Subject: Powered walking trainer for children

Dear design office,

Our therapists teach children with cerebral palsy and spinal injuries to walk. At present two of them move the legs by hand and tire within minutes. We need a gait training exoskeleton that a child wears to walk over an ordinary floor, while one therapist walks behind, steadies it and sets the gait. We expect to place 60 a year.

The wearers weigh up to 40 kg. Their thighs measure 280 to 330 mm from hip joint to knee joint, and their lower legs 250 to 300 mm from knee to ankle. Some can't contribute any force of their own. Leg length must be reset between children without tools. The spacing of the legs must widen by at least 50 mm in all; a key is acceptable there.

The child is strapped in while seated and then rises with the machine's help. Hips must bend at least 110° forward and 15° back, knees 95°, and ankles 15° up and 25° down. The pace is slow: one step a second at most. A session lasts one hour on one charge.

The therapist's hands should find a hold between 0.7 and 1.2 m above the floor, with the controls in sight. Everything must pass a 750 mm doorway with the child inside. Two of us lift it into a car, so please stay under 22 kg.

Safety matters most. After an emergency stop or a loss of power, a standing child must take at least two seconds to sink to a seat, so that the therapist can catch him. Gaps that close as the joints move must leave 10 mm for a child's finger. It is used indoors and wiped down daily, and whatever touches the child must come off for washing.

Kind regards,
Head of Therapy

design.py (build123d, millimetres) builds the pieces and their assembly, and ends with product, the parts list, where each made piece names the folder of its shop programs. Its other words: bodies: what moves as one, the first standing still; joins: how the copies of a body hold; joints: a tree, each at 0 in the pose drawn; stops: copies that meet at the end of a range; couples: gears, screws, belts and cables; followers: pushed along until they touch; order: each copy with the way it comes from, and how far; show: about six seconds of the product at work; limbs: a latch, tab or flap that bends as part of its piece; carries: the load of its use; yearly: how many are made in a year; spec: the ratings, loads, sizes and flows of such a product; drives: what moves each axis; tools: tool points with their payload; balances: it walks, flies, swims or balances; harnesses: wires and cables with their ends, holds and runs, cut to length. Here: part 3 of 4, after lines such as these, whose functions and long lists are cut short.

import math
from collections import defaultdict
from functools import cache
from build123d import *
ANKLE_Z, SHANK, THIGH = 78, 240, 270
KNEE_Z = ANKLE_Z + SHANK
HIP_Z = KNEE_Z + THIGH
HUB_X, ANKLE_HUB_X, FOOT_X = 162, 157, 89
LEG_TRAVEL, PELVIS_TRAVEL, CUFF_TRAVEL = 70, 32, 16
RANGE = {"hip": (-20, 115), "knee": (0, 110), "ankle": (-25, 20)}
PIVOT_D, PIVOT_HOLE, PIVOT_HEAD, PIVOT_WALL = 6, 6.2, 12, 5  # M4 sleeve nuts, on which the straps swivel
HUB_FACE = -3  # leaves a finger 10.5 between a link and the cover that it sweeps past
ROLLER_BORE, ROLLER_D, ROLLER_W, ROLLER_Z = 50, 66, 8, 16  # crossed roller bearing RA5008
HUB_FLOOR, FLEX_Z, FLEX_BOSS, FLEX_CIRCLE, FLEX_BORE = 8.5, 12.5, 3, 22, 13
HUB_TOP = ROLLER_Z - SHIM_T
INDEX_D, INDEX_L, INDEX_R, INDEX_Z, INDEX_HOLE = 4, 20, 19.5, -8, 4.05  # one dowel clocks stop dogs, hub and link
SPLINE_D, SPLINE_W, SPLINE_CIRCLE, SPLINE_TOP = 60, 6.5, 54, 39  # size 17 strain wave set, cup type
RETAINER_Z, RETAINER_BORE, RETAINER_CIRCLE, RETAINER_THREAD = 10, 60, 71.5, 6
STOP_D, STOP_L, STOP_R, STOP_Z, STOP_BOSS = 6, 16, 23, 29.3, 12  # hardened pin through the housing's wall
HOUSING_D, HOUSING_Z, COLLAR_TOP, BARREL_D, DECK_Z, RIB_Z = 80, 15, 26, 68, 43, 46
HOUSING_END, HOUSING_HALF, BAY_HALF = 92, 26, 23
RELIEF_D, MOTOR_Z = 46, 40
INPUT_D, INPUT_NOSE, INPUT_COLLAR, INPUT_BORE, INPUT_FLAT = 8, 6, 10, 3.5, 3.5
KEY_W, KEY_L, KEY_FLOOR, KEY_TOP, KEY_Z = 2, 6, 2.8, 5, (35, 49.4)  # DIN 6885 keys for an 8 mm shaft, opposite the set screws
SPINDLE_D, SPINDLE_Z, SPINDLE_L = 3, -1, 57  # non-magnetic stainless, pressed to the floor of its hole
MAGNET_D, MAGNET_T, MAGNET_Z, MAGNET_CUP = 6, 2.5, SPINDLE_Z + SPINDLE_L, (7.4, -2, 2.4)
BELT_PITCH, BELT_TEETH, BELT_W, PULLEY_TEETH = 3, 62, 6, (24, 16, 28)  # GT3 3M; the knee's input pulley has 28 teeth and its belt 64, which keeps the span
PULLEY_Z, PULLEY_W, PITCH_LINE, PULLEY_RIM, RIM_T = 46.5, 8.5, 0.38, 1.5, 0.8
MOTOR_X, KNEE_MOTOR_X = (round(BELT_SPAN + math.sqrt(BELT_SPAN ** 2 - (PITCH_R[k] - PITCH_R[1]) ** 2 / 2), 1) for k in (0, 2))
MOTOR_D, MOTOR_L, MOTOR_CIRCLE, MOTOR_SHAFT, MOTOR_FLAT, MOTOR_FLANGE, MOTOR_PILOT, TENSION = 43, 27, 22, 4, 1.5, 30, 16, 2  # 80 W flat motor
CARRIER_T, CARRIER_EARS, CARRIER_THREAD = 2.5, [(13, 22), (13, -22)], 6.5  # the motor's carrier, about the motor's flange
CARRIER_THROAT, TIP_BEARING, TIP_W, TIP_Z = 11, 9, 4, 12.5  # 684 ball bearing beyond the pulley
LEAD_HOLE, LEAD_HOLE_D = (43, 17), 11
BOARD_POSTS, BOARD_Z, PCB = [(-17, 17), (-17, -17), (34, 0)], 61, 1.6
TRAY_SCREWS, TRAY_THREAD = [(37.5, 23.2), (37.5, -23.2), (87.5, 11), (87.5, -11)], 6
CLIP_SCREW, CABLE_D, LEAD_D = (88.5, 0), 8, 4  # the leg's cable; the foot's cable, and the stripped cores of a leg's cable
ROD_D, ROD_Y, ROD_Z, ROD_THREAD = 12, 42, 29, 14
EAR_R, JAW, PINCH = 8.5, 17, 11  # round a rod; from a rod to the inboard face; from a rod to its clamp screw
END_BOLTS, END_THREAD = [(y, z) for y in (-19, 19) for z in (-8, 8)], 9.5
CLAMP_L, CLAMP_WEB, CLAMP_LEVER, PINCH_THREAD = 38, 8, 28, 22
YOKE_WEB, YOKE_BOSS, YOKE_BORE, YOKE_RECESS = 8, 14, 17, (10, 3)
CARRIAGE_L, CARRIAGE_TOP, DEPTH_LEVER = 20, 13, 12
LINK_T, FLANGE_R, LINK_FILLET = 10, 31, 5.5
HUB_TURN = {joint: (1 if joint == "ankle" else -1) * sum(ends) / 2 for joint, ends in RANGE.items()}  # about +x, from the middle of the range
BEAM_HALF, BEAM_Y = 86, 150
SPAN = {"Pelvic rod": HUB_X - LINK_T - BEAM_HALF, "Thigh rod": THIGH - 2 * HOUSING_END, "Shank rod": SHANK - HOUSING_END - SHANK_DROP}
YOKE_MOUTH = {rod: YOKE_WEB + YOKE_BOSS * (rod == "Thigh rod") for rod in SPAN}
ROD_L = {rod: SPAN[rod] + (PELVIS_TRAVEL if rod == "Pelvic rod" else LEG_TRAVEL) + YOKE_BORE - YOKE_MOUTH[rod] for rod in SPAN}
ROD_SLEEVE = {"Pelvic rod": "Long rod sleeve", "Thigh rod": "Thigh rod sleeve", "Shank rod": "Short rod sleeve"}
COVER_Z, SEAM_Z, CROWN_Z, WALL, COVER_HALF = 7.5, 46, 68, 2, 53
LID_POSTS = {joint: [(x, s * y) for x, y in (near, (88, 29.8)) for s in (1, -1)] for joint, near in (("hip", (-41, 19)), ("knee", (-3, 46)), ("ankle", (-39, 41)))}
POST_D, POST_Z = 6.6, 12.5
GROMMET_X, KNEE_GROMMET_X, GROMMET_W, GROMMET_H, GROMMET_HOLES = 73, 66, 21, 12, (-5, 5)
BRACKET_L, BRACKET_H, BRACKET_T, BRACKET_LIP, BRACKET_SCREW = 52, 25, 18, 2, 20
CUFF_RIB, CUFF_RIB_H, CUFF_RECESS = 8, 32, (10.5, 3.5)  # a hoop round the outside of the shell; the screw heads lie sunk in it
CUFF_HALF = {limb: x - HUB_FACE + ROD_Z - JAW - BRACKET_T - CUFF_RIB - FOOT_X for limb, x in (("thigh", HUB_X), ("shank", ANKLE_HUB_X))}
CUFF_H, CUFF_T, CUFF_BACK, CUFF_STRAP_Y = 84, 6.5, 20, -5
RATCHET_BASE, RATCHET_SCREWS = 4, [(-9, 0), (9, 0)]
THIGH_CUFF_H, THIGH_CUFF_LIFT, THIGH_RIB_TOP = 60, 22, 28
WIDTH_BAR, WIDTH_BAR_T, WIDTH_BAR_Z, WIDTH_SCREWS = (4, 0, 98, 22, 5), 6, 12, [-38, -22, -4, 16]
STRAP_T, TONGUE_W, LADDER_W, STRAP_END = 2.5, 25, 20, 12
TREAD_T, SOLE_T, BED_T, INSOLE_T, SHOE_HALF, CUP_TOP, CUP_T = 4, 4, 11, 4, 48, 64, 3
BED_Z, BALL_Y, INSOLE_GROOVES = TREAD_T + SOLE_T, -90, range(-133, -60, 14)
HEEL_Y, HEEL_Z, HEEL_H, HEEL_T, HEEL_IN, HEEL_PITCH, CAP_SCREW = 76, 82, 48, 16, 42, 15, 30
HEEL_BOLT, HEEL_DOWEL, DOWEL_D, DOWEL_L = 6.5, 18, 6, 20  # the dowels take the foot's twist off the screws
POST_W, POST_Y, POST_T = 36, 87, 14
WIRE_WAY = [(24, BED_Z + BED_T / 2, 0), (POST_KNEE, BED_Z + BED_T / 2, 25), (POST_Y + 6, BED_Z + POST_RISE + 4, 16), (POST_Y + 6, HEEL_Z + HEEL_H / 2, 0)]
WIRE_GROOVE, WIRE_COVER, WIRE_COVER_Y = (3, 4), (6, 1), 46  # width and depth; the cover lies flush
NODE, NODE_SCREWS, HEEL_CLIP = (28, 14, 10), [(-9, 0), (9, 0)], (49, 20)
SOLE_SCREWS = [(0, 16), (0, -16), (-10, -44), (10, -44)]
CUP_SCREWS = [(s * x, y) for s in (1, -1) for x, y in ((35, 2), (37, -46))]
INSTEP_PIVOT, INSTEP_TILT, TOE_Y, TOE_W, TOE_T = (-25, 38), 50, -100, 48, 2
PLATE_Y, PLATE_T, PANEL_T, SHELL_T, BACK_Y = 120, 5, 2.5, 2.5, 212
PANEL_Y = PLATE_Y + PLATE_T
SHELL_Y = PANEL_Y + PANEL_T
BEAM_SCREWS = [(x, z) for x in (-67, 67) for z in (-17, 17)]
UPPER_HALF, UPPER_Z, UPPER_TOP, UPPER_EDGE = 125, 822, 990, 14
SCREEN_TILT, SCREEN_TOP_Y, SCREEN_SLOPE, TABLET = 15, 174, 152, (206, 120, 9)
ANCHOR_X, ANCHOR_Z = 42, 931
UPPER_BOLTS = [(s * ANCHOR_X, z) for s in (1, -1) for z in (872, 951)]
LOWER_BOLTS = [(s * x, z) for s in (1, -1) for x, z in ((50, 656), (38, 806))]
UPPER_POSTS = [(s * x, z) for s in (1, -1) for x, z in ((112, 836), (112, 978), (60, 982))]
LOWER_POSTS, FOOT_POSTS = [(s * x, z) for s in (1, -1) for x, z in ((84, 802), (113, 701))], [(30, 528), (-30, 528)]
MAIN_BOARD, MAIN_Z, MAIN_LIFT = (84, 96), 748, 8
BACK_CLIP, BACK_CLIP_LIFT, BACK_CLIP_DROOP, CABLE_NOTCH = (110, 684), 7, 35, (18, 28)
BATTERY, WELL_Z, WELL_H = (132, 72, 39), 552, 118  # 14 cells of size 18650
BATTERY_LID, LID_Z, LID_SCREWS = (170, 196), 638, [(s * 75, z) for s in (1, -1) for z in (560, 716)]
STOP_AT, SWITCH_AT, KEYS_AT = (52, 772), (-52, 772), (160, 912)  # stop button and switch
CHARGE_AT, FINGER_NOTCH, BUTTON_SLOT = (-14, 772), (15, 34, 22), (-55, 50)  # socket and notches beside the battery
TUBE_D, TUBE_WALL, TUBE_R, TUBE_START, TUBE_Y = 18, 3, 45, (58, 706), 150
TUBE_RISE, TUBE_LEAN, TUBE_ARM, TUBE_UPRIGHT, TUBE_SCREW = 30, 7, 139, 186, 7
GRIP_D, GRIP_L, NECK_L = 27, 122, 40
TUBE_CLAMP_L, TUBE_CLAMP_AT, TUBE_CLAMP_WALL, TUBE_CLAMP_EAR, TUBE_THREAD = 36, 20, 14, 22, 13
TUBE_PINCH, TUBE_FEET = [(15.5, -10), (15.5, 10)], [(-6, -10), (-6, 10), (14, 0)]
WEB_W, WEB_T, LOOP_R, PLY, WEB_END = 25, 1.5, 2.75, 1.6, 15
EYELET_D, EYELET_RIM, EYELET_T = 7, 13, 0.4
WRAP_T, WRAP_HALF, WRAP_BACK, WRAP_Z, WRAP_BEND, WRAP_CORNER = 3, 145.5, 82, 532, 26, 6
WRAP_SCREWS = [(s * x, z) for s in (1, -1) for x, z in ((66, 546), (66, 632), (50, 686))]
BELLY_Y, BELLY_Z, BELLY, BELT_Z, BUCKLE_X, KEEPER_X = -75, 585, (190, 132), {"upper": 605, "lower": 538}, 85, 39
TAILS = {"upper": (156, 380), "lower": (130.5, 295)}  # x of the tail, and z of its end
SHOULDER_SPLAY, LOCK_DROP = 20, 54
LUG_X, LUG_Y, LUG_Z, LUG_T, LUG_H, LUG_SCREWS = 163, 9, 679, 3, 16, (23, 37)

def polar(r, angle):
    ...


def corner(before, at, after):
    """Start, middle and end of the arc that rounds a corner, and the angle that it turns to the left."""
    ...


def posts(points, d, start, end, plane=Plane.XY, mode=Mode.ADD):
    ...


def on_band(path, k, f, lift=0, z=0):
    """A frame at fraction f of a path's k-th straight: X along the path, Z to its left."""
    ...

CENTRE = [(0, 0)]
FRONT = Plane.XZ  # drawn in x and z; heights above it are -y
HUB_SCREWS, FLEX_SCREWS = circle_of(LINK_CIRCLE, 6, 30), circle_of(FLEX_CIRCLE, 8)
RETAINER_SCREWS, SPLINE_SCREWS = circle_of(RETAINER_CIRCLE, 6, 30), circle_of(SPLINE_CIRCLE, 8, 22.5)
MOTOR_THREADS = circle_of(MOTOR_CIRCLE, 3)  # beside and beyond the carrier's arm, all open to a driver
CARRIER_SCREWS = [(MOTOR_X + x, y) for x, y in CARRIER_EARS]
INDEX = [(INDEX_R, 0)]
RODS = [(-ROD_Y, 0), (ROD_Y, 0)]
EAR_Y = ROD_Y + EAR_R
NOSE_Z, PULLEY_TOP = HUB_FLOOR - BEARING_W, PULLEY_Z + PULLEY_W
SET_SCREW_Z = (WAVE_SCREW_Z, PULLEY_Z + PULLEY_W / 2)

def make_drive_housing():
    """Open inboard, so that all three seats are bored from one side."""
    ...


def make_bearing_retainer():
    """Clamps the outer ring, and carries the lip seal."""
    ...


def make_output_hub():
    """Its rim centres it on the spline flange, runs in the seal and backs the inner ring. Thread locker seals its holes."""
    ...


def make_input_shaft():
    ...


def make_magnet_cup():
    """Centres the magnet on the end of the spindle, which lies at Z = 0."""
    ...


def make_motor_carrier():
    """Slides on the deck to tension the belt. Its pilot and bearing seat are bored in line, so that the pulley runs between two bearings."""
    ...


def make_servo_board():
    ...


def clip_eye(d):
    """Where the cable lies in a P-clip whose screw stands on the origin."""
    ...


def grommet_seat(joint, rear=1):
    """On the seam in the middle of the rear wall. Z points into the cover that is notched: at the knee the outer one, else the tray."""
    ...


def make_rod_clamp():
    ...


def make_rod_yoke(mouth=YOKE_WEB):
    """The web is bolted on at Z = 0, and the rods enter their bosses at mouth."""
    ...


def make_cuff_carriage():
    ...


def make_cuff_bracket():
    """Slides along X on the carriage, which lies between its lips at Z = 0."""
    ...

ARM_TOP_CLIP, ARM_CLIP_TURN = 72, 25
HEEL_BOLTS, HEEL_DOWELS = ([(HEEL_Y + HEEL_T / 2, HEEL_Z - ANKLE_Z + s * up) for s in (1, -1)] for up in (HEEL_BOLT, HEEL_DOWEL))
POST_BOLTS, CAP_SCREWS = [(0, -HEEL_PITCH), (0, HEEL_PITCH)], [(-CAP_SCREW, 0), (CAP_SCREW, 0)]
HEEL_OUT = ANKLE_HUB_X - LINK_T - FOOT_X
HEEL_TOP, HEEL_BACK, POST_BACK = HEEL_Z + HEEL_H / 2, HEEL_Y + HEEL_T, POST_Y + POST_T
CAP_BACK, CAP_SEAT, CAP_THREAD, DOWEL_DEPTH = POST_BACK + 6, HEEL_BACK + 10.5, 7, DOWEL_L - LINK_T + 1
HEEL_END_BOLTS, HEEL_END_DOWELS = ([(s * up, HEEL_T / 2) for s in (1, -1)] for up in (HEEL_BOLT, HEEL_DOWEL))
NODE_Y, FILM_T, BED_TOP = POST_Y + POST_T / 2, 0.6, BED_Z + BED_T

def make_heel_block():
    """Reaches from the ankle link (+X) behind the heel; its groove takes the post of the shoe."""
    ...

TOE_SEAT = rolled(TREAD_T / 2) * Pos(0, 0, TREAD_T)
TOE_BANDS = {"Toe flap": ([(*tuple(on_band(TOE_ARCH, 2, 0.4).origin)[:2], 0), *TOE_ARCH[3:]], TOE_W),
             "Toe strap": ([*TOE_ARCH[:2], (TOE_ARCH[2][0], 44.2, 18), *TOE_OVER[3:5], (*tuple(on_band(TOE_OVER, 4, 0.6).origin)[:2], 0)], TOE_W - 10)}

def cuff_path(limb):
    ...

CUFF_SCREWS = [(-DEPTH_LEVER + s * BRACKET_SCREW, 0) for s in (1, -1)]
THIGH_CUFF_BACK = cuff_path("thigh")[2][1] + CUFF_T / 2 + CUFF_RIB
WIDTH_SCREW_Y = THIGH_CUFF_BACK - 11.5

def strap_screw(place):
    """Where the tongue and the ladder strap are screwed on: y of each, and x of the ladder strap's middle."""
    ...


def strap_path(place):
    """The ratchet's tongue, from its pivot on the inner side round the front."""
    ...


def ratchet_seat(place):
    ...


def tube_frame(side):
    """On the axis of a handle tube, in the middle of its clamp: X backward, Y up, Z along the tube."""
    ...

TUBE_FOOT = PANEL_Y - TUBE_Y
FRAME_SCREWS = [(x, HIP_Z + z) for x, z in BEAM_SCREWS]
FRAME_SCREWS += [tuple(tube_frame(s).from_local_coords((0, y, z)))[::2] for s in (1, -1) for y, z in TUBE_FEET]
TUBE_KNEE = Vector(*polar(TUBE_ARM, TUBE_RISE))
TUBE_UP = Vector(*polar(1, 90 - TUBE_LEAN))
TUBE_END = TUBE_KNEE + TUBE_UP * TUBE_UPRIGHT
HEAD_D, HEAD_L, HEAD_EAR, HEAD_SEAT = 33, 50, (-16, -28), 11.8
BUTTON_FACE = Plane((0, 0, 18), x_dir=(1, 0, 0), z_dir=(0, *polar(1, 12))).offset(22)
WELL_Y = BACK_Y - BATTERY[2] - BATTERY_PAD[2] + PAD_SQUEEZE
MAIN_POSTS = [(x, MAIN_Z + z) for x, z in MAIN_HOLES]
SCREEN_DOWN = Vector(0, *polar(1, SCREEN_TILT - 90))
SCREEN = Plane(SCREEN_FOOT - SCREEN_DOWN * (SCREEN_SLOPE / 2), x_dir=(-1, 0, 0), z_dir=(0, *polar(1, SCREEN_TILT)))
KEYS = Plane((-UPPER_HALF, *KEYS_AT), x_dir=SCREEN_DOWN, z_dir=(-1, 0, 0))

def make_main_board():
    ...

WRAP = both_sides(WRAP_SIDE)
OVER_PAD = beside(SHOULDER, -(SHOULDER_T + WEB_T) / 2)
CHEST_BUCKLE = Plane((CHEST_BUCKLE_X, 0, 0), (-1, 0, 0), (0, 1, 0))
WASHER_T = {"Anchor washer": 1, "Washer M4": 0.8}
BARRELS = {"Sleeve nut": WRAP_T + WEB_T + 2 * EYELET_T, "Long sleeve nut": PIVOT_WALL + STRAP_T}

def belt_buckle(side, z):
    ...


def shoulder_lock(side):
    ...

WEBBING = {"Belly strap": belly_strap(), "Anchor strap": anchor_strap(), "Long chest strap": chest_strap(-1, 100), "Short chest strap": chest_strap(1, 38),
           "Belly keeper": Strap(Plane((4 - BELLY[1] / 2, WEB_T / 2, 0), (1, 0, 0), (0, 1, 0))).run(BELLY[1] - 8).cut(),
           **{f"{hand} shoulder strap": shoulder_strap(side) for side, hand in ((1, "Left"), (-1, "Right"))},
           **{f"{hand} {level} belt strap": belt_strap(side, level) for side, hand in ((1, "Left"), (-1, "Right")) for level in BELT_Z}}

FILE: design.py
def make_dowel(d, length):
    with BuildPart() as part:
        posts(CENTRE, d, 0, length)
        chamfer(part.edges().filter_by(GeomType.CIRCLE), d / 10)
    return part.part


# ======== Where the copies stand, and how they go together

PLACES, BODIES = defaultdict(list), defaultdict(list, back=[])
JOINS, JOINTS, STOPS, COUPLES, DRIVES, LIMBS, FOLLOWERS, HARNESSES = ([] for _ in range(8))
MODULES, SHOES, CLIPS = {}, {}, defaultdict(dict)
SIDES = {1: "left", -1: "right"}
HERE, FLIP, TURN_OVER = Location(), Rot(180, 0, 0), Rot(0, 180, 0)
UP, DOWN, AHEAD, BEHIND = (0, 0, 1), (0, 0, -1), (0, -1, 0), (0, 1, 0)


class Kit:
    """A sub-assembly with a frame of its own. It keeps each copy's place and body, and the steps that put it together."""

    def __init__(self, name, body, frame=HERE):
        self.name, self.body, self.frame, self.steps = name, body, frame, []

    def point(self, *p):
        return [round(v, 3) for v in (self.frame * Pos(*p)).position]

    def way(self, *v):
        return [round(c, 5) for c in (self.frame * Pos(*v)).position - self.frame.position]

    def copy(self, piece, place, body=None):
        PLACES[piece].append(self.frame * (place.location if isinstance(place, Plane) else place))
        BODIES[body or self.body].append(name := f"{piece}-{len(PLACES[piece])}")
        return name

    def step(self, names, way=None, travel=40, **words):
        self.steps.append({"put": names, **({"from": self.way(*way), "travel": travel} if way else {}), **words})
        return names

    def put(self, piece, places, way=None, travel=40, body=None, join=None, **words):
        many = isinstance(places, list)
        names = self.step([self.copy(piece, place, body) for place in (places if many else [places])], way, travel, **words)
        JOINS.extend([name, *join] for name in names if join)
        return names if many else names[0]

    def take(self, kit, way=None, travel=40, **words):
        self.steps.append({"group": kit.name, "steps": kit.steps})
        self.step(["@" + kit.name], way, travel, **words)


def at(points, z, turn=HERE, plane=Plane.XY):
    return [plane.location * Pos(x, y, z) * turn for x, y in points]


def cable_clip(kit, seat, screw="Button screw M3x6", d=CABLE_D):
    """Screws a P-clip on, and gives the hold that it is for a cable."""
    clip = kit.put("Cable clip" if d == CABLE_D else "Small cable clip", seat, tuple(seat.z_dir))
    kit.put(screw, seat.offset(2), tuple(seat.z_dir))
    return {"by": clip, "at": kit.point(*seat.from_local_coords(clip_eye(d))), "along": kit.way(*seat.y_dir)}


def set_screw(kit, flat, z, body=None):
    kit.put("Set screw M3x3", at([(0, z)], flat + 3, plane=Plane.YZ), (1, 0, 0), 25, body)


def shaft_key(kit, shaft, z, body=None):
    kit.put("Shaft key", Pos(-KEY_FLOOR, 0, z), (-1, 0, 0), 10, body, join=(shaft, "press"))


def drive_module(side, joint, case, output):
    """Motor, belt, strain wave set, bearings, encoder and servo board of one joint."""
    name = f"{SIDES[side]} {joint}"
    height = {"hip": HIP_Z, "knee": KNEE_Z, "ankle": ANKLE_Z}[joint]
    plane = Plane((side * ((ANKLE_HUB_X if joint == "ankle" else HUB_X) - HUB_FACE), 0, height), x_dir=DOWN if joint == "hip" else UP, z_dir=(side, 0, 0))
    m = MODULES[side, joint] = Kit(f"{name} drive", case, plane.location)
    m.rear, m.hand, m.joint, fast, rotor = round(plane.y_dir.Y), SIDES[side].capitalize(), joint, f"{name} input", f"{name} rotor"
    pulley, loop, motor_x = ("Knee input pulley", "Knee belt", KNEE_MOTOR_X) if joint == "knee" else ("Input pulley", "Belt", MOTOR_X)
    housing = m.put("Drive housing", HERE)
    outer, inner = m.step([m.copy("Deck bearing outer ring", Pos(0, 0, MOTOR_Z)), m.copy("Deck bearing inner ring", Pos(0, 0, MOTOR_Z), fast)], DOWN)
    JOINS.append([outer, housing, "press"])
    m.put("Circular spline", Pos(0, 0, SPLINE_TOP), DOWN)
    m.put("Cap screw M3x10", at(SPLINE_SCREWS, DECK_Z), UP, 15)
    m.put("Stop pin", at([(0, STOP_Z)], -STOP_R - STOP_L, plane=Plane.YZ), (-1, 0, 0), 20, join=(housing, "press"))

    shaft = Kit(f"{name} input shaft", fast, m.frame)
    hollow = shaft.put("Input shaft", HERE)
    shaft_key(shaft, hollow, KEY_Z[0])
    wave = shaft.put("Wave generator", Pos(0, 0, SPLINE_TOP), DOWN, 45)
    set_screw(shaft, INPUT_FLAT, SET_SCREW_Z[0])
    m.take(shaft, DOWN, 50)

    m.output = out = Kit(f"{name} output", output, m.frame * Rot(0, 0, side * HUB_TURN[joint]))
    hub = out.put("Output hub", HERE)
    spindle = out.put("Encoder spindle", Pos(0, 0, SPINDLE_Z), UP, 20, join=(hub, "press"))
    out.put("Index dowel", at(INDEX, INDEX_Z), DOWN, 20, join=(hub, "press"))
    out.step([out.copy("Nose bearing outer ring", Pos(0, 0, NOSE_Z)), out.copy("Nose bearing inner ring", Pos(0, 0, NOSE_Z), fast)], UP, 60)
    out.put("Bearing shim", Pos(0, 0, HUB_TOP), UP, 50)
    out.step([out.copy("Roller bearing inner ring", Pos(0, 0, ROLLER_Z)), out.copy("Roller bearing outer ring", Pos(0, 0, ROLLER_Z), case)], UP, 50)
    out.put(f"{joint.capitalize()} spline flange", HERE, UP, 55)
    flexspline = out.put("Flexspline", Pos(0, 0, FLEX_Z), UP, 50)
    out.put("Cap screw M4x14", at(FLEX_SCREWS, FLEX_Z + FLEX_BOSS), UP, 60)
    m.take(out, DOWN, 50)

    lid = Kit(f"{name} retainer", case, m.frame)
    retainer = lid.put("Bearing retainer", HERE)
    lid.put("Lip seal", Pos(0, 0, RETAINER_Z), DOWN, 10, join=(retainer, "press"))
    m.take(lid, DOWN, 25)
    m.put("Countersunk screw M3x10", at(RETAINER_SCREWS, RETAINER_Z, FLIP), DOWN, 30)

    shaft_key(m, hollow, KEY_Z[1], fast)
    driven = m.put(pulley, Pos(0, 0, PULLEY_Z), UP, 20, fast)
    set_screw(m, INPUT_FLAT, SET_SCREW_Z[1], fast)

    # Thermal paste on both faces of the carrier leads the motor's heat into the housing and its rods.
    mount = Kit(f"{name} motor carrier", case, m.frame * Pos(motor_x, 0, DECK_Z))
    carrier = mount.put("Motor carrier", HERE)
    outer, inner = mount.step([mount.copy("Tip bearing outer ring", Pos(0, 0, TIP_Z)), mount.copy("Tip bearing inner ring", Pos(0, 0, TIP_Z), rotor)], DOWN, 20)
    JOINS.append([outer, carrier, "press"])
    m.take(mount, UP, 20)
    m.put("Button screw M3x8", at(CARRIER_SCREWS, DECK_Z + CARRIER_T), UP, 25)  # left slack, with the carrier slid inward
    driving = m.put("Motor pulley", Pos(motor_x, 0, PULLEY_Z), (1, 0, 0), 30, rotor)
    motor = within(m, mount.frame)
    m.stator, bell = motor.step([motor.copy("Motor stator", HERE), motor.copy("Motor rotor", HERE, rotor)], DOWN, 65)
    JOINS.append([driving, bell, "glue"])  # retaining compound: 3 MPa at the peak torque, of its 25
    set_screw(m, motor_x + MOTOR_FLAT, SET_SCREW_Z[1], rotor)
    motor.put("Button screw M3x6", at(MOTOR_THREADS, CARRIER_T), UP, 25)
    belt = m.put(loop, Pos(0, 0, PULLEY_Z + (PULLEY_W - BELT_W) / 2), in_place="wound")  # between the input pulley's flanges, then down over the carrier's arm
    # The carrier is now drawn out with 70 N and screwed tight.
    cup = m.put("Magnet cup", Pos(0, 0, MAGNET_Z) * FLIP, UP, 10, output, join=(spindle, "glue"))
    m.put("Encoder magnet", Pos(0, 0, MAGNET_Z), UP, 10, output, join=(cup, "glue"))
    m.put("Standoff", at(BOARD_POSTS, RIB_Z), UP, 20)
    m.board = m.put("Servo board", Pos(0, 0, BOARD_Z + PCB) * FLIP, UP, 20)
    m.put("Button screw M3x6", at(BOARD_POSTS, BOARD_Z + PCB), UP, 10)
    m.clip = cable_clip(m, Plane((*CLIP_SCREW, DECK_Z), x_dir=(1, 0, 0), z_dir=UP), d=LEAD_D)

    axis = [1 if joint == "knee" else -1, 0, 0]
    on, moves = (output, case) if joint == "hip" else (case, output)
    JOINTS.extend([{"name": name, "type": "hinge", "on": on, "moves": moves, "at": m.point(0, 0, ROLLER_Z + ROLLER_W / 2), "axis": axis, "range": RANGE[joint]},
                   {"name": fast, "type": "hinge", "on": case, "moves": fast, "at": m.point(0, 0, DECK_Z), "axis": axis},
                   {"name": rotor, "type": "hinge", "on": case, "moves": rotor, "at": m.point(motor_x, 0, ROD_Z), "axis": axis}])
    COUPLES.extend([{"follows": fast, "drive": name, "ratio": 100 if joint == "hip" else -100, "between": [wave, flexspline], "unit": True},
                    {"follows": rotor, "drive": fast, "between": [driving, driven], "belt": belt}])
    # 0.167 N m at 4 A and 5,800 rpm through 150:1, at 70 %. The peak takes 14 A, 75 of the belt's 120 N and 60 of the reducer's 70 N m.
    # The knee has 175:1, and its servo holds the peak to the reducer's 70 N m.
    # The heaviest wearer on the longest legs needs 42 N m at the hip (leg level), 50 to 60 at the knee (rising) and 35 at the ankle (on the rocker).
    # The servo reads the winding's thermistor: at 100 C the master ends the walk and asks for a seat, with 25 C in hand for sitting down.
    # Without power or RUN the servo board shorts the windings: a knee under 25 N m then gives way at 10 degrees a second, under 60 N m at 28.
    rated, peak, speed = (20.5, 70, 196) if joint == "knee" else (17.5, 60, 229)
    DRIVES.append({"joint": name, "by": [m.stator, bell], "rated": rated, "peak": peak, "speed": speed, "brake": False})
    return m


def inner_cover(kit, m):
    """Puts the tray of module m on, as steps of kit."""
    cover = within(kit, m.frame, m.body)
    tray = cover.put(f"{m.hand} {m.joint} inner cover", HERE, DOWN, 60)
    cover.put("Countersunk screw M3x12", at(TRAY_SCREWS, COVER_Z, FLIP), DOWN, 25)
    m.grommet = cover.put("Ankle grommet" if m.joint == "ankle" else "Cable grommet", grommet_seat(m.joint, m.rear), UP, 30,
                          join=(f"{m.hand} knee outer cover-1" if m.joint == "knee" else tray, "press"))


def outer_cover(kit, m):
    cover = within(kit, m.frame, m.body)
    cover.put(f"{m.hand} knee outer cover" if m.joint == "knee" else f"{m.joint.capitalize()} outer cover", HERE, UP, 70)
    cover.put("Cover screw", at(LID_POSTS[m.joint], POST_Z - WALL, FLIP), DOWN, 30 - HUB_FACE)  # from inboard of the links


def lever(kit, plane, size="Short", body=None):
    """Screws a clamping lever in, and gives the name of its stud."""
    return kit.step([kit.copy(f"{size} lever {part}", plane, body) for part in ("stud", "handle")], tuple(plane.z_dir), 50)[0]

def rod_clamp(kit, frame, front, rod, travel, body, carriage=None):
    """Bolts a rod clamp to kit, with both rods and their stop screws in it. The rods belong to body; the sleeves are loose spacers on them."""
    c = Kit(f"{body} rods", kit.body, frame)
    c.clamp = c.put("Rod clamp", HERE)
    c.rods = c.put(rod, at(RODS[::-front], ROD_L[rod] - travel, FLIP), UP, travel + CLAMP_L + 5, body)
    c.sleeves = c.put(ROD_SLEEVE[rod], at(RODS[::-front], CLAMP_L), UP, 60, carriage or body)
    c.heads = c.put("Button screw M8x12", at(RODS[::-front], -travel, FLIP), DOWN, 20, body)
    c.put("Button screw M6x20", Plane((-front * EAR_Y, -PINCH, CLAMP_LEVER), z_dir=(-front, 0, 0)), (-front, 0, 0), 25)  # sets the rear rod's play, and is locked there
    lock = Plane((front * EAR_Y, -PINCH, CLAMP_LEVER), x_dir=DOWN, z_dir=(front, 0, 0))
    if rod == "Pelvic rod":  # locked with a key: its head stays above the back plate's edge, on which the robot sits
        c.put("Cap screw M6x20", lock, (front, 0, 0), 25)
    else:
        lever(c, lock)
    bolted = within(kit, frame)
    bolted.take(c, UP, travel + 20)
    bolted.put("Cap screw M5x16", at(END_BOLTS, CLAMP_WEB), UP, 100)
    c.front, c.span, c.mouth, c.travel, c.yoke_frame = front, SPAN[rod], YOKE_MOUTH[rod], travel, frame * Pos(0, 0, SPAN[rod]) * TURN_OVER
    return c


def within(kit, frame, body=None):
    """More steps of kit, given in another frame."""
    more = Kit(kit.name, body or kit.body, frame)
    more.steps = kit.steps
    return more


def rod_yoke(kit, c):
    y = within(kit, c.yoke_frame)
    c.yoke = y.put("Rod yoke" if c.mouth == YOKE_WEB else "Thigh yoke", HERE, UP, 25)
    y.put("Button screw M5x12", at(END_BOLTS, YOKE_WEB - YOKE_RECESS[1]), UP, 20)


def close_slide(kit, c, far):
    """Pushes the sub-assembly far, with its yoke, onto the ends of the rods."""
    y = within(kit, c.yoke_frame, far.body)
    y.take(far, DOWN, 30)
    y.put("Countersunk screw M6x16", at(RODS, c.mouth - YOKE_WEB - YOKE_BOSS, FLIP), DOWN, 20)


def slide_joint(name, c, on, moves, axis):
    JOINTS.append({"name": name, "type": "slide", "on": on, "moves": moves, "at": c.point(c.front * ROD_Y, 0, CLAMP_L / 2), "axis": axis,
                   "range": [0, c.travel], "lifted": True, "holds_by": [c.clamp, c.rods[0]]})
    STOPS.extend([{"joint": name, "at": c.travel, "between": [c.heads[0], c.clamp]}, {"joint": name, "at": 0, "between": [c.sleeves[0], c.clamp]}])


def cuff_carriage(kit, c, limb, rods):
    """It can be set anywhere on the length of rod that is drawn out."""
    k = within(kit, c.frame * Pos(0, 0, c.span - c.mouth - CARRIAGE_L / 2), f"{limb} carriage")
    c.carriage = k.put("Cuff carriage", (HERE if c.front > 0 else TURN_OVER) * Pos(0, 0, -CARRIAGE_L / 2), UP, 45)
    lever(k, Plane((c.front * EAR_Y, -PINCH, 0), x_dir=(0, 1, 0), z_dir=(c.front, 0, 0)))
    c.seat = k.point(c.front * DEPTH_LEVER, -JAW, 0)
    JOINTS.append({"name": f"{limb} cuff height", "type": "slide", "on": rods, "moves": k.body, "at": k.point(c.front * ROD_Y, 0, 0), "axis": k.way(*DOWN),
                   "range": [0, c.travel], "after": {f"{limb} length": c.travel}, "lifted": True, "holds_by": [c.carriage, c.rods[0]]})


def sleeve_bolt(kit, seat, nut, washer="Anchor washer"):
    """A sleeve nut with its head on seat; washer and screw close on the end of its barrel, so that the strap stays free to swivel."""
    far = Plane(seat.location * Pos(0, 0, -BARRELS[nut]) * FLIP)
    kit.put(nut, seat, tuple(seat.z_dir), 12)
    kit.put(washer, far, tuple(far.z_dir), 6)
    kit.put("Button screw M4x6", far.offset(WASHER_T[washer]), tuple(far.z_dir), 10)


def strap_pivot(kit, face, y):
    sleeve_bolt(kit, Plane((face, y, 0), z_dir=(-face, 0, 0)).offset(PIVOT_WALL), "Long sleeve nut")


def ratchet_strap(kit, place):
    """The tongue with its ratchet and pad, on its pivot at the inner side."""
    strap, seat = Kit(f"{kit.name} strap", kit.body, kit.frame), ratchet_seat(place)
    tongue = strap.put(f"{place.capitalize()} tongue", HERE)
    strap.put("Ratchet buckle", seat, tuple(seat.z_dir), 15)
    strap.put("Button screw M4x6", at(RATCHET_SCREWS, -STRAP_T, FLIP, seat), tuple(-seat.z_dir), 15)
    strap.put(f"{place.capitalize()} strap", HERE, BEHIND, 10, join=(tongue, "glue"))  # on hook and loop tape
    kit.take(strap, (-1, 0, 0), 4)
    strap_pivot(kit, strap_path(place)[0][0] + STRAP_T / 2, strap_screw(place)[0])


def cuff(kit, c, side, limb):
    name, body = (f"{SIDES[side]} {limb} {part}" for part in ("cuff", "carriage"))
    k = Kit(name, name, Pos(side * FOOT_X, 0, c.seat[2]) * (HERE if side > 0 else TURN_OVER))
    half, path, lift = CUFF_HALF[limb], cuff_path(limb), side * THIGH_CUFF_LIFT * (limb == "thigh")
    seat = Plane.YZ.location * Pos(-DEPTH_LEVER, 0, half + CUFF_RIB + BRACKET_T)
    bracket = k.put("Cuff bracket", seat)
    shell = k.put(f"{name.capitalize()} shell" if lift else "Shank cuff shell", HERE, (-1, 0, 0), 10)
    rear, front = at(CUFF_SCREWS, half - CUFF_T + CUFF_RECESS[1], FLIP, Plane.YZ)
    k.put("Button screw M5x20", rear, (-1, 0, 0), 30)
    wing, kind = shell, "Thigh" if lift else "Cuff"
    if lift:
        screws = at([(x, side * WIDTH_BAR_Z) for x in WIDTH_SCREWS], -WIDTH_SCREW_Y, plane=FRONT)
        k.put("Cuff width bar", at([(0, side * WIDTH_BAR_Z)], -THIGH_CUFF_BACK, plane=FRONT), BEHIND, 10)
        k.put("Button screw M5x12", screws[2:], AHEAD, 30)
        wing = k.put(f"{name.capitalize()} wing", HERE, AHEAD, 20)
        k.put("Button screw M5x12", screws[:2], AHEAD, 50)
    ratchet_strap(k, limb)
    k.put(f"{limb.capitalize()} ladder strap", HERE, in_place="threaded")
    k.put("Button screw M5x20", front, (-1, 0, 0), 30)
    k.put(f"{kind} cushion", on_band(path, 2, 0.5, CUFF_T / 2, lift), AHEAD, 20, join=(shell, "glue"))  # all three on hook and loop tape
    for way in (path, path[::-1]):
        plane = on_band(way, 3, 0.5, z=lift)
        plane = (plane if way is path else Plane(plane.origin, plane.x_dir, -plane.z_dir)).offset(CUFF_T / 2)
        k.put(f"{kind} side cushion", plane, tuple(plane.z_dir), 10, join=(wing if way is path else shell, "glue"))
    kit.take(k, (-side, 0, 0), 20)
    stud = lever(kit, Plane(Vector(c.seat) + Vector(side * (JAW + CARRIAGE_TOP), 0, 0), x_dir=DOWN, z_dir=(side, 0, 0)), "Long", name)
    JOINTS.append({"name": f"{name} depth", "type": "slide", "on": body, "moves": name, "at": c.seat, "axis": BEHIND, "range": [-CUFF_TRAVEL / 2, CUFF_TRAVEL / 2],
                   "holds_by": [bracket, c.carriage]})
    STOPS.extend({"joint": f"{name} depth", "at": s * CUFF_TRAVEL / 2, "between": [c.carriage, stud]} for s in (1, -1))
    STOPS.extend({"joint": f"{name} height", "at": end, "between": pair} for end, pair in ((0, [c.carriage, c.yoke]), (c.travel, [c.sleeves[0], c.clamp])))


def shoe(side, body):
    k = Kit(f"{SIDES[side]} shoe", body, Pos(side * FOOT_X, 0, 0))
    plate = k.put("Sole plate", HERE)
    k.post = k.put("Heel post", HERE, UP, 10)
    k.put("Countersunk screw M5x12", at(SOLE_SCREWS, TREAD_T, FLIP), DOWN, 20)
    upper = Kit(f"{k.name} upper", body, k.frame)
    cup = upper.put("Heel cup", HERE)
    upper.put("Insert M3", at(CUP_SCREWS, BED_Z, FLIP), DOWN, 10, join=(cup, "press"))
    k.take(upper, UP, 130)
    k.put("Countersunk screw M3x10", at(CUP_SCREWS, TREAD_T, FLIP), DOWN, 20)
    tread = k.put("Tread", HERE, DOWN, 10, join=(plate, "glue"))
    toe = k.put("Toe pad", TOE_SEAT, UP, 20, join=(tread, "glue"))
    for piece in TOE_BANDS:
        JOINS.append([k.put(piece, FRONT.offset(-TOE_Y), join=(cup, "glue"), in_place="threaded"), toe, "glue"])
    k.sensor = k.put("Sole sensor", Pos(0, 0, BED_TOP), join=(cup, "glue"), path=[[0, 0, 6], [0, -190, 0]])
    k.node = k.put("Sole sensor node", Pos(0, NODE_Y, HEEL_TOP) * Rot(0, 0, 90 - 90 * side), UP, 15)
    k.put("Button screw M3x16", at([(x, NODE_Y) for x, _ in NODE_SCREWS], HEEL_TOP + NODE[2]), UP, 20)
    k.put("Wire cover", Plane.YZ.offset(POST_W / 2 - WIRE_COVER[1]), (1, 0, 0), 10, join=(k.post, "glue"))
    JOINS.append([k.put("Insole", Pos(0, 0, BED_TOP), join=(cup, "glue"), path=[[0, 0, 2], [0, -200, 0]]), toe, "glue"])  # on hook and loop tape beside the film
    instep = within(k, k.frame * Pos(0, *INSTEP_PIVOT) * Rot(INSTEP_TILT - 90, 0, 0) * (HERE if side > 0 else TURN_OVER))
    ratchet_strap(instep, "instep")
    instep.put("Instep ladder strap", HERE, in_place="threaded")
    strap_pivot(instep, SHOE_HALF, 0)
    return k


def hub_screws(kit, m, body):
    within(kit, m.output.frame, body).put("Countersunk screw M5x18", at(HUB_SCREWS, HUB_FACE - LINK_T, FLIP), DOWN, 25)


def leg(robot, side):
    word, hand, out, inward = SIDES[side], SIDES[side].capitalize(), (side, 0, 0), (-side, 0, 0)
    pelvis, upper_thigh, lower_thigh, upper_shank, lower_shank, foot = (f"{word} {part}" for part in
                                                                        ("pelvic arm", "upper thigh", "lower thigh", "upper shank", "lower shank", "foot"))
    link = lambda x, z: Pos(side * x, 0, z) * Plane.YZ.location
    end = Pos(HOUSING_END, 0, ROD_Z) * Plane.YZ.location

    width = rod_clamp(robot, Plane((side * BEAM_HALF, BEAM_Y, HIP_Z), x_dir=(0, 0, -side), z_dir=out).location, side, "Pelvic rod", PELVIS_TRAVEL, pelvis)
    arm = Kit(pelvis, pelvis)
    arm.put(f"{hand} pelvic arm", link(HUB_X, HIP_Z))
    rod_yoke(arm, width)
    on_top = Plane((side * (HUB_X - LINK_T / 2), ARM_TOP_CLIP, HIP_Z + HOUSING_HALF), x_dir=(*polar(1, -90 - side * ARM_CLIP_TURN), 0), z_dir=UP)
    CLIPS[side]["arm clip"] = cable_clip(arm, on_top)
    close_slide(robot, width, arm)
    slide_joint(f"{word} pelvic width", width, "back", pelvis, out)

    hip = drive_module(side, "hip", upper_thigh, pelvis)
    thigh = rod_clamp(hip, hip.frame * end, -hip.rear, "Thigh rod", LEG_TRAVEL, lower_thigh, f"{word} thigh carriage")
    inner_cover(hip, hip)
    slide_joint(f"{word} thigh length", thigh, upper_thigh, lower_thigh, DOWN)
    cuff_carriage(hip, thigh, f"{word} thigh", lower_thigh)
    knee = drive_module(side, "knee", lower_thigh, upper_shank)
    rod_yoke(knee, thigh)
    close_slide(hip, thigh, knee)
    inner_cover(hip, knee)

    ankle = drive_module(side, "ankle", lower_shank, foot)
    shank = rod_clamp(ankle, ankle.frame * end, -ankle.rear, "Shank rod", LEG_TRAVEL, upper_shank, f"{word} shank carriage")
    inner_cover(ankle, ankle)
    slide_joint(f"{word} shank length", shank, upper_shank, lower_shank, DOWN)
    cuff_carriage(ankle, shank, f"{word} shank", upper_shank)
    top = Kit(upper_shank, upper_shank)
    top.put(f"{hand} shank link", link(HUB_X, KNEE_Z))
    rod_yoke(top, shank)
    close_slide(ankle, shank, top)

    heel = Kit(f"{word} heel bracket", foot)
    block_plane = Plane((side * FOOT_X, HEEL_Y, HEEL_Z), x_dir=out, z_dir=BEHIND)
    heel_block = heel.put("Heel block", block_plane)
    within(heel, block_plane.location).put("Heel dowel", at(HEEL_END_DOWELS, HEEL_OUT + LINK_T - DOWEL_L, plane=Plane.YZ), (1, 0, 0), 15, join=(heel_block, "press"))
    heel.put(f"{hand} ankle link", link(ANKLE_HUB_X, ANKLE_Z), out, 15)
    heel.put("Countersunk screw M5x20", [link(ANKLE_HUB_X, ANKLE_Z) * place for place in at(HEEL_BOLTS, 0, HERE if side > 0 else FLIP)], out, 25)

    robot.take(hip, out, 30)
    hub_screws(robot, hip, pelvis)
    robot.take(ankle, path=[[-side * 8, 0, 0], [0, 0, -120]])
    hub_screws(robot, knee, upper_shank)
    robot.take(heel, inward, 15)
    hub_screws(robot, ankle, foot)
    sandal = shoe(side, foot)
    robot.take(sandal, DOWN, 110)
    robot.put("Button screw M6x25", at(POST_BOLTS, POST_BACK - HEEL_Y, plane=block_plane), BEHIND, 30, foot)
    on_block = Plane((side * (FOOT_X + HEEL_CLIP[0]), HEEL_BACK, HEEL_Z + HEEL_CLIP[1]), x_dir=DOWN, z_dir=BEHIND)
    sandal.clip, SHOES[side] = cable_clip(within(robot, HERE, foot), on_block, d=LEAD_D), sandal
    return {"thigh": thigh, "shank": shank}


def dress_leg(robot, side, slides):
    for joint in RANGE:
        outer_cover(robot, MODULES[side, joint])
    foot = within(robot, Pos(side * FOOT_X, 0, 0), f"{SIDES[side]} foot")
    foot.put("Heel cap", HERE, path=[[0, 0, 45], [0, 40, 0]])
    foot.put("Button screw M3x16", at([(x, HEEL_Z) for x, _ in CAP_SCREWS], -CAP_SEAT, FLIP, FRONT), BEHIND, 20)
    for limb, slide in slides.items():
        cuff(robot, slide, side, limb)


def handle(robot, side):
    clamp = within(robot, tube_frame(side).location)
    socket = clamp.put("Handle clamp", HERE, (1, 0, 0), 20)
    clamp.put("Countersunk screw M5x16", at(TUBE_FEET, TUBE_FOOT - PLATE_T, FLIP, Plane.YZ), (-1, 0, 0), 20)
    k = Kit(f"{SIDES[side]} handle", "back", Plane((side * TUBE_START[0], TUBE_Y, TUBE_START[1]), x_dir=(side, 0, 0), z_dir=(0, -side, 0)).location)
    tube = k.put("Handle tube", HERE)
    up = Vector(k.way(*TUBE_UP))
    k.top = top = within(k, Plane(k.point(*TUBE_END), x_dir=Vector(BEHIND).cross(up), z_dir=up).location)
    top.put("Foam grip", Pos(0, 0, -NECK_L - GRIP_L), UP, 170, join=(tube, "press"))
    head = top.put("Handle head", HERE, UP, 50, join=(tube, "clamp"))
    top.put("Button screw M3x6", at([(0, -TUBE_SCREW)], HEAD_SEAT, plane=FRONT), AHEAD, 30)
    top.put("Button screw M3x16", at([HEAD_EAR], 6, plane=Plane.YZ), (1, 0, 0), 30)
    top.put("Lock nut M3", at([HEAD_EAR], -6, FLIP, Plane.YZ), (-1, 0, 0), 20)
    k.button = top.put("Thumb button", BUTTON_FACE, tuple(BUTTON_FACE.z_dir), 20, join=(head, "glue"))
    clamp.take(k, (0, 0, side), 50)
    clamp.put("Cap screw M5x25", at(TUBE_PINCH, TUBE_CLAMP_WALL, plane=Plane.YZ), (1, 0, 0), 30)
    JOINS.append([socket, tube, "clamp"])
    return k


def back_frame(robot):
    robot.put("Back plate", FRONT.offset(-PANEL_Y))
    robot.put("Pelvic beam", Plane((0, PANEL_Y, HIP_Z), x_dir=(1, 0, 0), z_dir=BEHIND), BEHIND, 10)
    robot.put("Countersunk screw M5x16", at(FRAME_SCREWS[:len(BEAM_SCREWS)], -PLATE_Y, plane=FRONT), AHEAD, 20)
    for panel, place, screw, bolts in (("Lower front panel", HERE, "Countersunk screw M4x12", LOWER_BOLTS),
                                       ("Upper front panel", FRONT.offset(-SHELL_Y), "Button screw M4x12", UPPER_BOLTS)):
        robot.put(panel, place, BEHIND, 50)
        robot.put(screw, at(bolts, -PLATE_Y, plane=FRONT), AHEAD, 20)
        robot.put("Nut M4", at(bolts, -SHELL_Y, FLIP, FRONT), BEHIND, 50)
    robot.put("Main board", Plane((0, SHELL_Y + MAIN_LIFT, MAIN_Z), x_dir=(-1, 0, 0), z_dir=BEHIND), BEHIND, 40)
    robot.put("Cover screw", at(MAIN_POSTS, -SHELL_Y - MAIN_LIFT - PCB, FLIP, FRONT), BEHIND, 40)
    for side in SIDES:
        up, out = polar(1, BACK_CLIP_DROOP)
        seat = Plane((side * BACK_CLIP[0], SHELL_Y + BACK_CLIP_LIFT, BACK_CLIP[1]), x_dir=(side * out, 0, up), z_dir=BEHIND)
        CLIPS[side]["back clip"] = cable_clip(robot, seat, "Cover screw")


def close_back(robot):
    lower = Kit("lower housing", "back")
    shell = lower.put("Lower shell", HERE)
    lower.put("Insert M3", at(LID_SCREWS, -BACK_Y, FLIP, FRONT), BEHIND, 10, join=(shell, "press"))  # knurled, and melted in
    lower.put("Stop button", at([STOP_AT], -BACK_Y, FLIP, FRONT), BEHIND, 55)
    lower.put("Stop button nut", at([STOP_AT], SHELL_T - BACK_Y, plane=FRONT), AHEAD, 90)
    lower.put("Main switch", at([SWITCH_AT], -BACK_Y, FLIP, FRONT), BEHIND, 25)
    lower.put("Main switch nut", at([SWITCH_AT], SHELL_T - BACK_Y, plane=FRONT), AHEAD, 90)
    lower.put("Charge socket", at([CHARGE_AT], -BACK_Y, FLIP, FRONT), BEHIND, 25)
    lower.put("Charge socket nut", at([CHARGE_AT], SHELL_T - BACK_Y, plane=FRONT), AHEAD, 90)
    robot.take(lower, BEHIND, 70)
    robot.put("Cover screw", at(LOWER_POSTS, -PANEL_Y, plane=FRONT), AHEAD, 20)
    robot.put("Long cover screw", at(FOOT_POSTS, -PLATE_Y, plane=FRONT), AHEAD, 20)
    upper = Kit("upper housing", "back")
    shell = upper.put("Upper shell", HERE)
    upper.put("Touch screen", SCREEN, tuple(SCREEN.z_dir), 20, join=(shell, "glue"))
    upper.put("Key strip", KEYS, tuple(KEYS.z_dir), 10, join=(shell, "glue"))
    robot.take(upper, BEHIND, 70)
    robot.put("Cover screw", at(UPPER_POSTS, -PANEL_Y, plane=FRONT), AHEAD, 20)
    robot.put("Battery", at([(0, WELL_Z + BATTERY[1] / 2)], -WELL_Y, FLIP, FRONT), BEHIND, 50)
    lid = Kit("battery lid", "back")
    sheet = lid.put("Battery lid", FRONT.offset(-BACK_Y - WALL))
    lid.put("Battery pad", at([(0, WELL_Z + BATTERY[1] / 2)], -BACK_Y, plane=FRONT), AHEAD, 10, join=(sheet, "glue"))
    robot.take(lid, BEHIND, 30)
    robot.put("Button screw M3x6", at(LID_SCREWS, -BACK_Y - WALL, FLIP, FRONT), BEHIND, 30)


def hanging_end(side, level, strap):
    """A belt's tail: the swinging thigh lifts it, and it falls back by its weight."""
    name, x, y = f"{SIDES[side]} {level} belt tail", side * TAILS[level][0], BELLY_Y - WEB_T / 2 - PLY - 2 * LOOP_R
    root = BELT_Z[level] - 4
    LIMBS.append({"name": name, "of": strap, "box": [[x - 20, y - 4, 0], [x + 20, y + 4, root]], "at": [x, y, root], "axis": [-1, 0, 0], "range": [0, 90]})
    FOLLOWERS.append({"joint": name, "between": [name, f"Thigh ladder strap-{1 + (side < 0)}"], "toward": -1})


def eyeleted(kit, piece, washer="Anchor washer"):
    """Threads a strap through its adjuster, whose lip keeps the setting, and sets the eyelet in its end."""
    eye = WEBBING[piece].eyes[0][0]
    eyelet = kit.put("Eyelet", eye.offset(-WEB_T / 2), tuple(eye.z_dir), 10)
    strap = kit.put(piece, HERE, in_place="threaded")
    JOINS.append([eyelet, strap, "crimp"])
    sleeve_bolt(kit, eye.offset(WEB_T / 2 + EYELET_T), "Sleeve nut", washer)
    return strap


def trunk_harness(robot):
    plate, threaded = "Back plate-1", {"in_place": "threaded"}
    corset, buckles = Kit("corset", "back"), {}
    wrap = corset.put("Trunk wrap", HERE)
    for side, word in SIDES.items():
        lug = within(corset, Pos(0, 0, LUG_Z) * (HERE if side > 0 else TURN_OVER))
        lug.put("Strap lug", HERE, (1, 0, 0), 10)
        lug.put("Button screw M4x6", at([(y, 0) for y in LUG_SCREWS], WRAP_HALF - WRAP_T / 2, FLIP, Plane.YZ), (-1, 0, 0), 20)
        for level, z in BELT_Z.items():
            buckles[side, level] = corset.put("Buckle", belt_buckle(side, z), AHEAD, 20)
            hanging_end(side, level, eyeleted(corset, f"{word.capitalize()} {level} belt strap"))
    robot.take(corset, path=[[0, -30, 0], [0, 0, 480]])
    robot.put("Washer M4", at(WRAP_SCREWS, WRAP_T - PLATE_Y, plane=FRONT), AHEAD, 10)
    robot.put("Button screw M4x8", at(WRAP_SCREWS, WRAP_T + WASHER_T["Washer M4"] - PLATE_Y, plane=FRONT), AHEAD, 20)
    for piece, k, f, z in (("Wrap cushion", 2, 0.28, 615), ("Wrap cushion", 2, 0.72, 615), ("Wrap cushion", 1, 0.5, 613), ("Wrap cushion", 3, 0.5, 613),
                           ("Hip cushion", 0, 0.44, 611), ("Hip cushion", 4, 0.56, 611)):
        plane = on_band(WRAP, k, f, WRAP_T / 2, z)
        robot.put(piece, plane, tuple(plane.z_dir), 8, join=(wrap, "glue"))
    robot.put("Back cushion", FRONT.location * Pos(0, 700, -PLATE_Y), AHEAD, 20, join=(plate, "glue"))
    robot.put("Top pad", Plane.YZ, (0, -1, 1), 30, join=(plate, "glue"))
    pad = robot.put("Belly pad", Plane((0, BELLY_Y, BELLY_Z), x_dir=(1, 0, 0), z_dir=BEHIND), BEHIND, 20)
    for level, z in BELT_Z.items():
        strap = robot.put("Belly strap", Pos(0, 0, z), join=(pad, "glue"), **threaded)
        JOINS.extend([buckles[side, level], strap, "sew"] for side in SIDES)
    robot.put("Belly keeper", [Plane((s * KEEPER_X, BELLY_Y - WEB_T - PLY, BELLY_Z), x_dir=UP, z_dir=(1, 0, 0)) for s in SIDES], join=(strap, "sew"), **threaded)
    straps = {}
    for side, word in SIDES.items():
        anchor = Kit(f"{word} anchor", "back", shoulder_lock(side).location)
        lock = anchor.put("Ladder lock", HERE)
        eyelet = anchor.put("Long eyelet", Pos(-LOCK_DROP, 0, 0), UP, 10)
        JOINS.append([eyelet, anchor.put("Anchor strap", HERE, join=(lock, "sew"), **threaded), "crimp"])
        robot.take(anchor, AHEAD, 30)
        robot.put("Button screw M6x10", at([(side * ANCHOR_X, ANCHOR_Z)], WEB_T + PLY + 2 * EYELET_T - PLATE_Y, plane=FRONT), AHEAD, 20)
        straps[side] = eyeleted(robot, f"{word.capitalize()} shoulder strap", "Washer M4")
        robot.put(f"{word.capitalize()} shoulder pad", Plane.YZ, join=(straps[side], "glue"), path=[[0, 4, -1], [-side * 40, 0, 0]])  # on hook and loop tape
    seat = Plane(Plane.YZ.location * on_band(OVER_PAD, 2, 0.42, -WEB_T / 2).location)
    chest = Plane(seat.origin, x_dir=(1, 0, 0), z_dir=seat.z_dir.cross(Vector(1, 0, 0))).location
    buckle = robot.put("Buckle", chest * CHEST_BUCKLE.location, AHEAD, 20)
    robot.put("Long chest strap", chest, join=(straps[-1], "sew"), **threaded)
    JOINS.append([robot.put("Short chest strap", chest, join=(straps[1], "sew"), **threaded), buckle, "sew"])


ROBOT = Kit("robot", "back")
back_frame(ROBOT)
HANDLES = {side: handle(ROBOT, side) for side in SIDES}
SLIDES = {side: leg(ROBOT, side) for side in SIDES}
for leg_side in SIDES:
    dress_leg(ROBOT, leg_side, SLIDES[leg_side])
close_back(ROBOT)
trunk_harness(ROBOT)


# +BAT, 25.2 V, 30 A fuse in the pack: battery -> main board J1. CHARGE, 29.4 V, 2 A: socket -> J10 -> fuse and diode -> battery.
# +24V_L and +24V_R, each with a 10 A fuse and a 16 A relay whose coil the stop button cuts: J2 and J3 -> hip -> knee -> ankle, on AWG16 and XT30 (15 A).
#   Rising with the heaviest wearer (knee 60, hip 42 N m at 45 degrees a second) takes 12 A for two seconds, as the bridges step the current up.
#   The servos hold a leg's draw to those 12 A, and its mean to 8 A. The fuse carries 11 A without end and opens at 13.5 A, below contacts and cores.
# Two twisted pairs in the same 8 mm cable, on JST GH (J11 and J12): CAN, ended by 120 ohm in each foot; +AUX, 0.2 A fuse, and RUN.
#   RUN is high only while the stop button is out and the master enables the legs. Only +AUX and CAN go on to the foot.
# Each motor (4 A, 14 A peak): the 20 A bridge of its servo board, J3; its Hall sensors and thermistor: J4. The joint's encoder is on that board.
#   Three more transistors there short the windings unless both RUN and the running processor hold them off: a stopped leg sinks slowly.
# +LOGIC, 2 A fuse, through the main switch (J9) -> +5V, 3 A: touch screen (J7) -> +3V3, 0.6 A: keys (J8), thumb buttons (J4, J5), stop button (J6).
#   A thumb button halts the gait with the servos holding the pose, and both hands on the handles; the stop button takes the power away.

POWER = [("GND", 1), ("+24V", 2)]
SIGNALS = [("+AUX", 1), ("CANH", 3), ("CANL", 4), ("RUN", 5)]
# Both legs have the same cables. Their loops flex as on a radius of 60 or more where a drive moves them, and of 40 where a hand does.
HIP_LOOP = {side: [130, [side * 129, 133, 632], "arm clip", 380, [side * 255, 65, 595], [side * 285, 90, 530], [side * 240, 115, 495]] for side in SIDES}
THIGH_LOOP = {side: [280, [side * 209, 145, (HIP_Z + KNEE_Z) / 2]] for side in SIDES}
SHANK_LOOP = {side: [540, [side * 217, 150, 310], [side * 203, 150, 190]] for side in SIDES}
JACKET_END = 5  # behind the grommet or clip that grips it
# Free lengths of the power cores, of the signal cores, and of both up to the clip: to the near and to the far sockets of a module.
BUS_TAILS = {"hip": [(49, 45), (39, 55, 51)], "knee": [(18, 24), (39, 55, 28)], "ankle": [None, (39, 55, 51)]}
COLOURS = ["yellow", "green", "blue", "white", "orange", "violet"]


def harness(name, after, start, end, way, holds=None, **conductors):
    HARNESSES.append({"name": name.capitalize(), "after": after, "ends": {"a": start, "b": end}, "holds": holds or {}, "runs": [way], **conductors})


def run(*way):
    return ["a", *way, "b"]


def wires(nets, size, amps):
    return [[net, f"a.{k}", f"b.{k}", f"{size} {'black' if net == 'GND' else 'red' if net[0] == '+' else COLOURS[k - 1]}", amps]
            for k, net in enumerate(nets.split(), 1)]


def socket(ref, board="Main board-1"):
    return {"board": board, "ref": ref}


def grommet_hold(m, far):
    seat = grommet_seat(m.joint, m.rear)
    return {"by": m.grommet, "at": m.point(*seat.from_local_coords((GROMMET_HOLES[far], 0, GROMMET_H / 2))), "along": m.way(0, m.rear, 0)}


def bus_end(key, body, board, refs, grip, tails, nets=None, clip=None):
    """One end of a leg's cable. The jacket ends behind its grip, and the cores go on to a power and a signal plug, through a clip if they are long."""
    inward = -Vector(grip["along"])
    ends = {f"{key} {plug}": {**socket(ref, board), "keyed": "by its length"} for plug, ref in zip(("power", "signal"), refs)}
    runs = [[f"{key} clip" if clip else f"{key} strip", length, plug] for plug, length in zip(ends, tails)]
    ends[f"{key} strip"] = {"by": "strip", "body": body, "at": list(Vector(grip["at"]) + inward * JACKET_END), "along": list(inward)}
    holds = {f"{key} grip": grip}
    if clip:
        holds[f"{key} clip"] = clip
        runs.insert(0, [f"{key} strip", tails[2], f"{key} clip"])
    return {"key": key, "ends": ends, "holds": holds, "runs": runs, "nets": nets or {}}


def bus_port(m, far):
    """The sockets on the grommet's side of a servo board, or on its far side."""
    refs = ("J1", "J5") if (m.rear > 0) != far else ("J2", "J6")
    return bus_end(m.joint, m.body, m.board, refs, grommet_hold(m, far), BUS_TAILS[m.joint][far], clip=m.clip if far else None)


def bus(name, after, start, end, loop, amps, holds=None):
    a, b, cores = start["key"], end["key"], []
    for plug, rows, size, load in (("power", POWER, "AWG16", amps), ("signal", SIGNALS, "AWG26", 0.05)):
        cores += [(net, f"{plug}.{pin}", size, load) for net, pin in rows]
    HARNESSES.append({
        "name": name.capitalize(), "after": after, "ends": start["ends"] | end["ends"], "holds": start["holds"] | end["holds"] | (holds or {}),
        "runs": [[f"{a} strip", JACKET_END, f"{a} grip", *loop, f"{b} grip", JACKET_END, f"{b} strip"], *start["runs"], *end["runs"]],
        "cables": [{"kind": "robot cable 2 x AWG16 and 2 twisted pairs AWG26, numbered cores", "d": CABLE_D, "from": f"{a} strip", "to": f"{b} strip",
                    "cores": [[net, str(k), str(k), f"black {size}", load] for k, (net, _, size, load) in enumerate(cores, 1)]}],
        "wires": [[e["nets"].get(net, net), f"{e['key']} {pin}", f"{e['key']} strip.{k}", f"{size} PTFE black", load]
                  for e in (start, end) for k, (net, pin, size, load) in enumerate(cores, 1)]})


def wire_motor(m):
    for name, ref, x, dx, length, nets, size, amps in (("phases", "J3", 18, 2, 55, "W V U", "AWG20 silicone", 4),
                                                       ("sensors", "J4", 4, -2, 70, "+3V3 GND HALL1 HALL2 HALL3 NTC", "AWG28 PTFE", 0.02)):
        lead = {"on": m.stator, "by": "lead", "at": m.point(LEAD_HOLE[0] + dx, LEAD_HOLE[1], DECK_Z - 6.4), "out": m.way(*UP), "row": m.way(0, 1, 0)}
        harness(f"{m.name} {name}", m.board, socket(ref, m.board), lead, run(length, m.point(x + 8, 33, 50), m.point(LEAD_HOLE[0] + dx - 2, 25, 48)), wires=wires(nets, size, amps))


def wire_leg(side):
    word, foot = SIDES[side], SHOES[side]
    hip, knee, ankle = (MODULES[side, joint] for joint in RANGE)
    back_clip, arm_clip = ({**clip, "along": [side * c for c in clip["along"]]} for clip in (CLIPS[side]["back clip"], CLIPS[side]["arm clip"]))
    back = bus_end("back", "back", "Main board-1", ("J2", "J11") if side > 0 else ("J3", "J12"), back_clip, (110, 140),
                   {"+24V": f"+24V_{word[0].upper()}>+24V", "RUN": "LEG_RUN>RUN"})
    bus(f"{word} hip bus", "@" + foot.name, back, bus_port(hip, False), HIP_LOOP[side], 12, {"arm clip": arm_clip})
    bus(f"{word} knee bus", "@" + foot.name, bus_port(hip, True), bus_port(knee, True), THIGH_LOOP[side], 8)
    bus(f"{word} ankle bus", "@" + foot.name, bus_port(knee, False), bus_port(ankle, True), SHANK_LOOP[side], 4)
    lead = {"on": foot.node, "by": "lead", "at": foot.point(side * NODE[0] / 2, NODE_Y + 2, HEEL_TOP + 4), "out": [side, 0, 0]}
    cores = [[net, str(pin), str(pin), colour, 0.05] for (net, pin), colour in zip([*SIGNALS[:3], ("GND", 2)], ("red", "white", "blue", "black"))]
    harness(f"{word} foot bus", "@" + foot.name, {**socket("J5" if ankle.rear > 0 else "J6", ankle.board), "keyed": "by its length"}, lead,
            run(50, "ankle grip", 180, [side * 190, 105, 125], "heel clip", 35), {"ankle grip": grommet_hold(ankle, False), "heel clip": foot.clip},
            cables=[{"kind": "4x0.14 robot cable, twisted pairs", "from": "a", "to": "b", "cores": cores}])
    tail = {"on": foot.sensor, "by": "lead", "at": foot.point(26, 4, BED_TOP - 2.4), "out": BEHIND, "row": [1, 0, 0]}
    plug = {"on": foot.node, "by": "JST SH 3", "at": foot.point(0, NODE_Y - 3, HEEL_TOP + NODE[2]), "out": UP, "row": BEHIND, "fitted_in_place": True}
    groove = [foot.point(POST_W / 2 - 3, p.X, p.Y) for k in (1, 2) for p in corner(*WIRE_WAY[k - 1:k + 2])[:3]]
    dab = {"by": "glue", "on": foot.post, "at": foot.point(POST_W / 2 - 3, WIRE_WAY[-1][0], HEEL_Z), "along": UP}
    harness(f"{word} sole sensor", foot.node, tail, plug, run(150, foot.point(24, 24, 15), *groove, "dab", 60), {"dab": dab},
            wires=wires("HEEL BALL GND", "AWG30 PTFE", 0.01))

def wire_back():
    board, down = "Main board-1", list(-SCREEN.z_dir)
    harness("battery", board, socket("J1"), {"on": "Battery-1", "by": "XT60", "at": [0, WELL_Y + 14, WELL_Z + BATTERY[1]], "out": UP, "row": [1, 0, 0]},
            run(105), wires=wires("GND +BAT", "AWG12 silicone", 25))
    harness("stop button", board, socket("J6"), {"on": "Stop button-1", "by": "solder", "at": [STOP_AT[0], BACK_Y - 28, STOP_AT[1]], "out": AHEAD, "row": [1, 0, 0], "pitch": 3},
            run(100, [22, 168, 750], [42, 162, 748]), wires=wires("+LOGIC RUN STOP_READ GND", "AWG24", 0.2))
    harness("main switch", board, socket("J9"), {"on": "Main switch-1", "by": "solder", "at": [SWITCH_AT[0], BACK_Y - 20, SWITCH_AT[1]], "out": AHEAD, "row": [1, 0, 0], "pitch": 7},
            run(100, [-42, 168, 745]), wires=wires("SWITCH +LOGIC", "AWG24", 0.5))
    harness("charge socket", board, {**socket("J10"), "keyed": "red housing"},
            {"on": "Charge socket-1", "by": "solder", "at": [CHARGE_AT[0], BACK_Y - 15, CHARGE_AT[1]], "out": AHEAD, "row": [1, 0, 0], "pitch": 4},
            run(115, [10, 172, 730]), wires=wires("CHARGE GND", "AWG24", 2))
    screen = {"on": "Touch screen-1", "by": "JST PH 4", "at": list(SCREEN.from_local_coords((-10, -30, -TABLET[2]))), "out": down, "row": [1, 0, 0]}
    harness("touch screen", board, {**socket("J7"), "keyed": "red housing"}, screen, run(140, [12, 152, UPPER_Z]), wires=wires("+5V GND TX RX", "AWG24", 1))
    keys = {"on": "Key strip-1", "by": "JST PH 6", "at": list(KEYS.from_local_coords((22, 0, -1))), "out": [1, 0, 0], "row": list(SCREEN_DOWN)}
    harness("key strip", board, socket("J8"), keys, run(95, [-12, 152, UPPER_Z], "tape", 138),
            {"tape": {"by": "tape", "on": "Upper front panel-1", "at": [-20, SHELL_Y + 1.3, 862], "along": UP}}, wires=wires("KEY1 KEY2 KEY3 KEY4 LAMP GND", "AWG28", 0.01))
    for side, k in HANDLES.items():
        back = Plane(k.top.frame * BUTTON_FACE.offset(-14).location)
        button = {"on": k.button, "by": "lead", "at": list(back.origin), "out": list(-back.z_dir), "row": list(back.x_dir), "pitch": 4}
        bend = corner((0, 0), (*tuple(TUBE_KNEE)[:2], TUBE_R), tuple(TUBE_END))[:3]
        harness(f"{k.name} button", "@" + k.name, {**socket("J4" if side > 0 else "J5"), "keyed": "by its length", "fitted_in_place": True}, button,
                run(405, *(k.point(*p) for p in ((0, 0, 0), *bend, TUBE_END))), wires=wires(f"THUMB_{SIDES[side][0].upper()} GND", "AWG28", 0.01))


wire_back()
for module in MODULES.values():
    wire_motor(module)
for leg_side in SIDES:
    wire_leg(leg_side)


def copies(name, piece):
    return [place * piece for place in PLACES[name]]


if __name__ == "__main__":
    assembly = Compound(children=[
        *copies("Drive housing", make_drive_housing()),  # Drive housing
        *copies("Bearing retainer", make_bearing_retainer()),  # Bearing retainer
        *copies("Output hub", make_output_hub()),  # Output hub
        *copies("Input shaft", make_input_shaft()),  # Input shaft
        *copies("Motor carrier", make_motor_carrier()),  # Motor carrier
        *copies("Magnet cup", make_magnet_cup()),  # Magnet cup
        *copies("Servo board", make_servo_board()),  # Servo board
        *copies("Main board", make_main_board()),  # Main board
        *copies("Rod clamp", make_rod_clamp()),  # Rod clamp
        *copies("Rod yoke", make_rod_yoke()),  # Rod yoke
        *copies("Thigh yoke", make_rod_yoke(YOKE_MOUTH["Thigh rod"])),  # Thigh yoke
        *copies("Cuff carriage", make_cuff_carriage()),  # Cuff carriage
        *copies("Cuff bracket", make_cuff_bracket()),  # Cuff bracket
        *copies("Heel block", make_heel_block()),  # Heel block
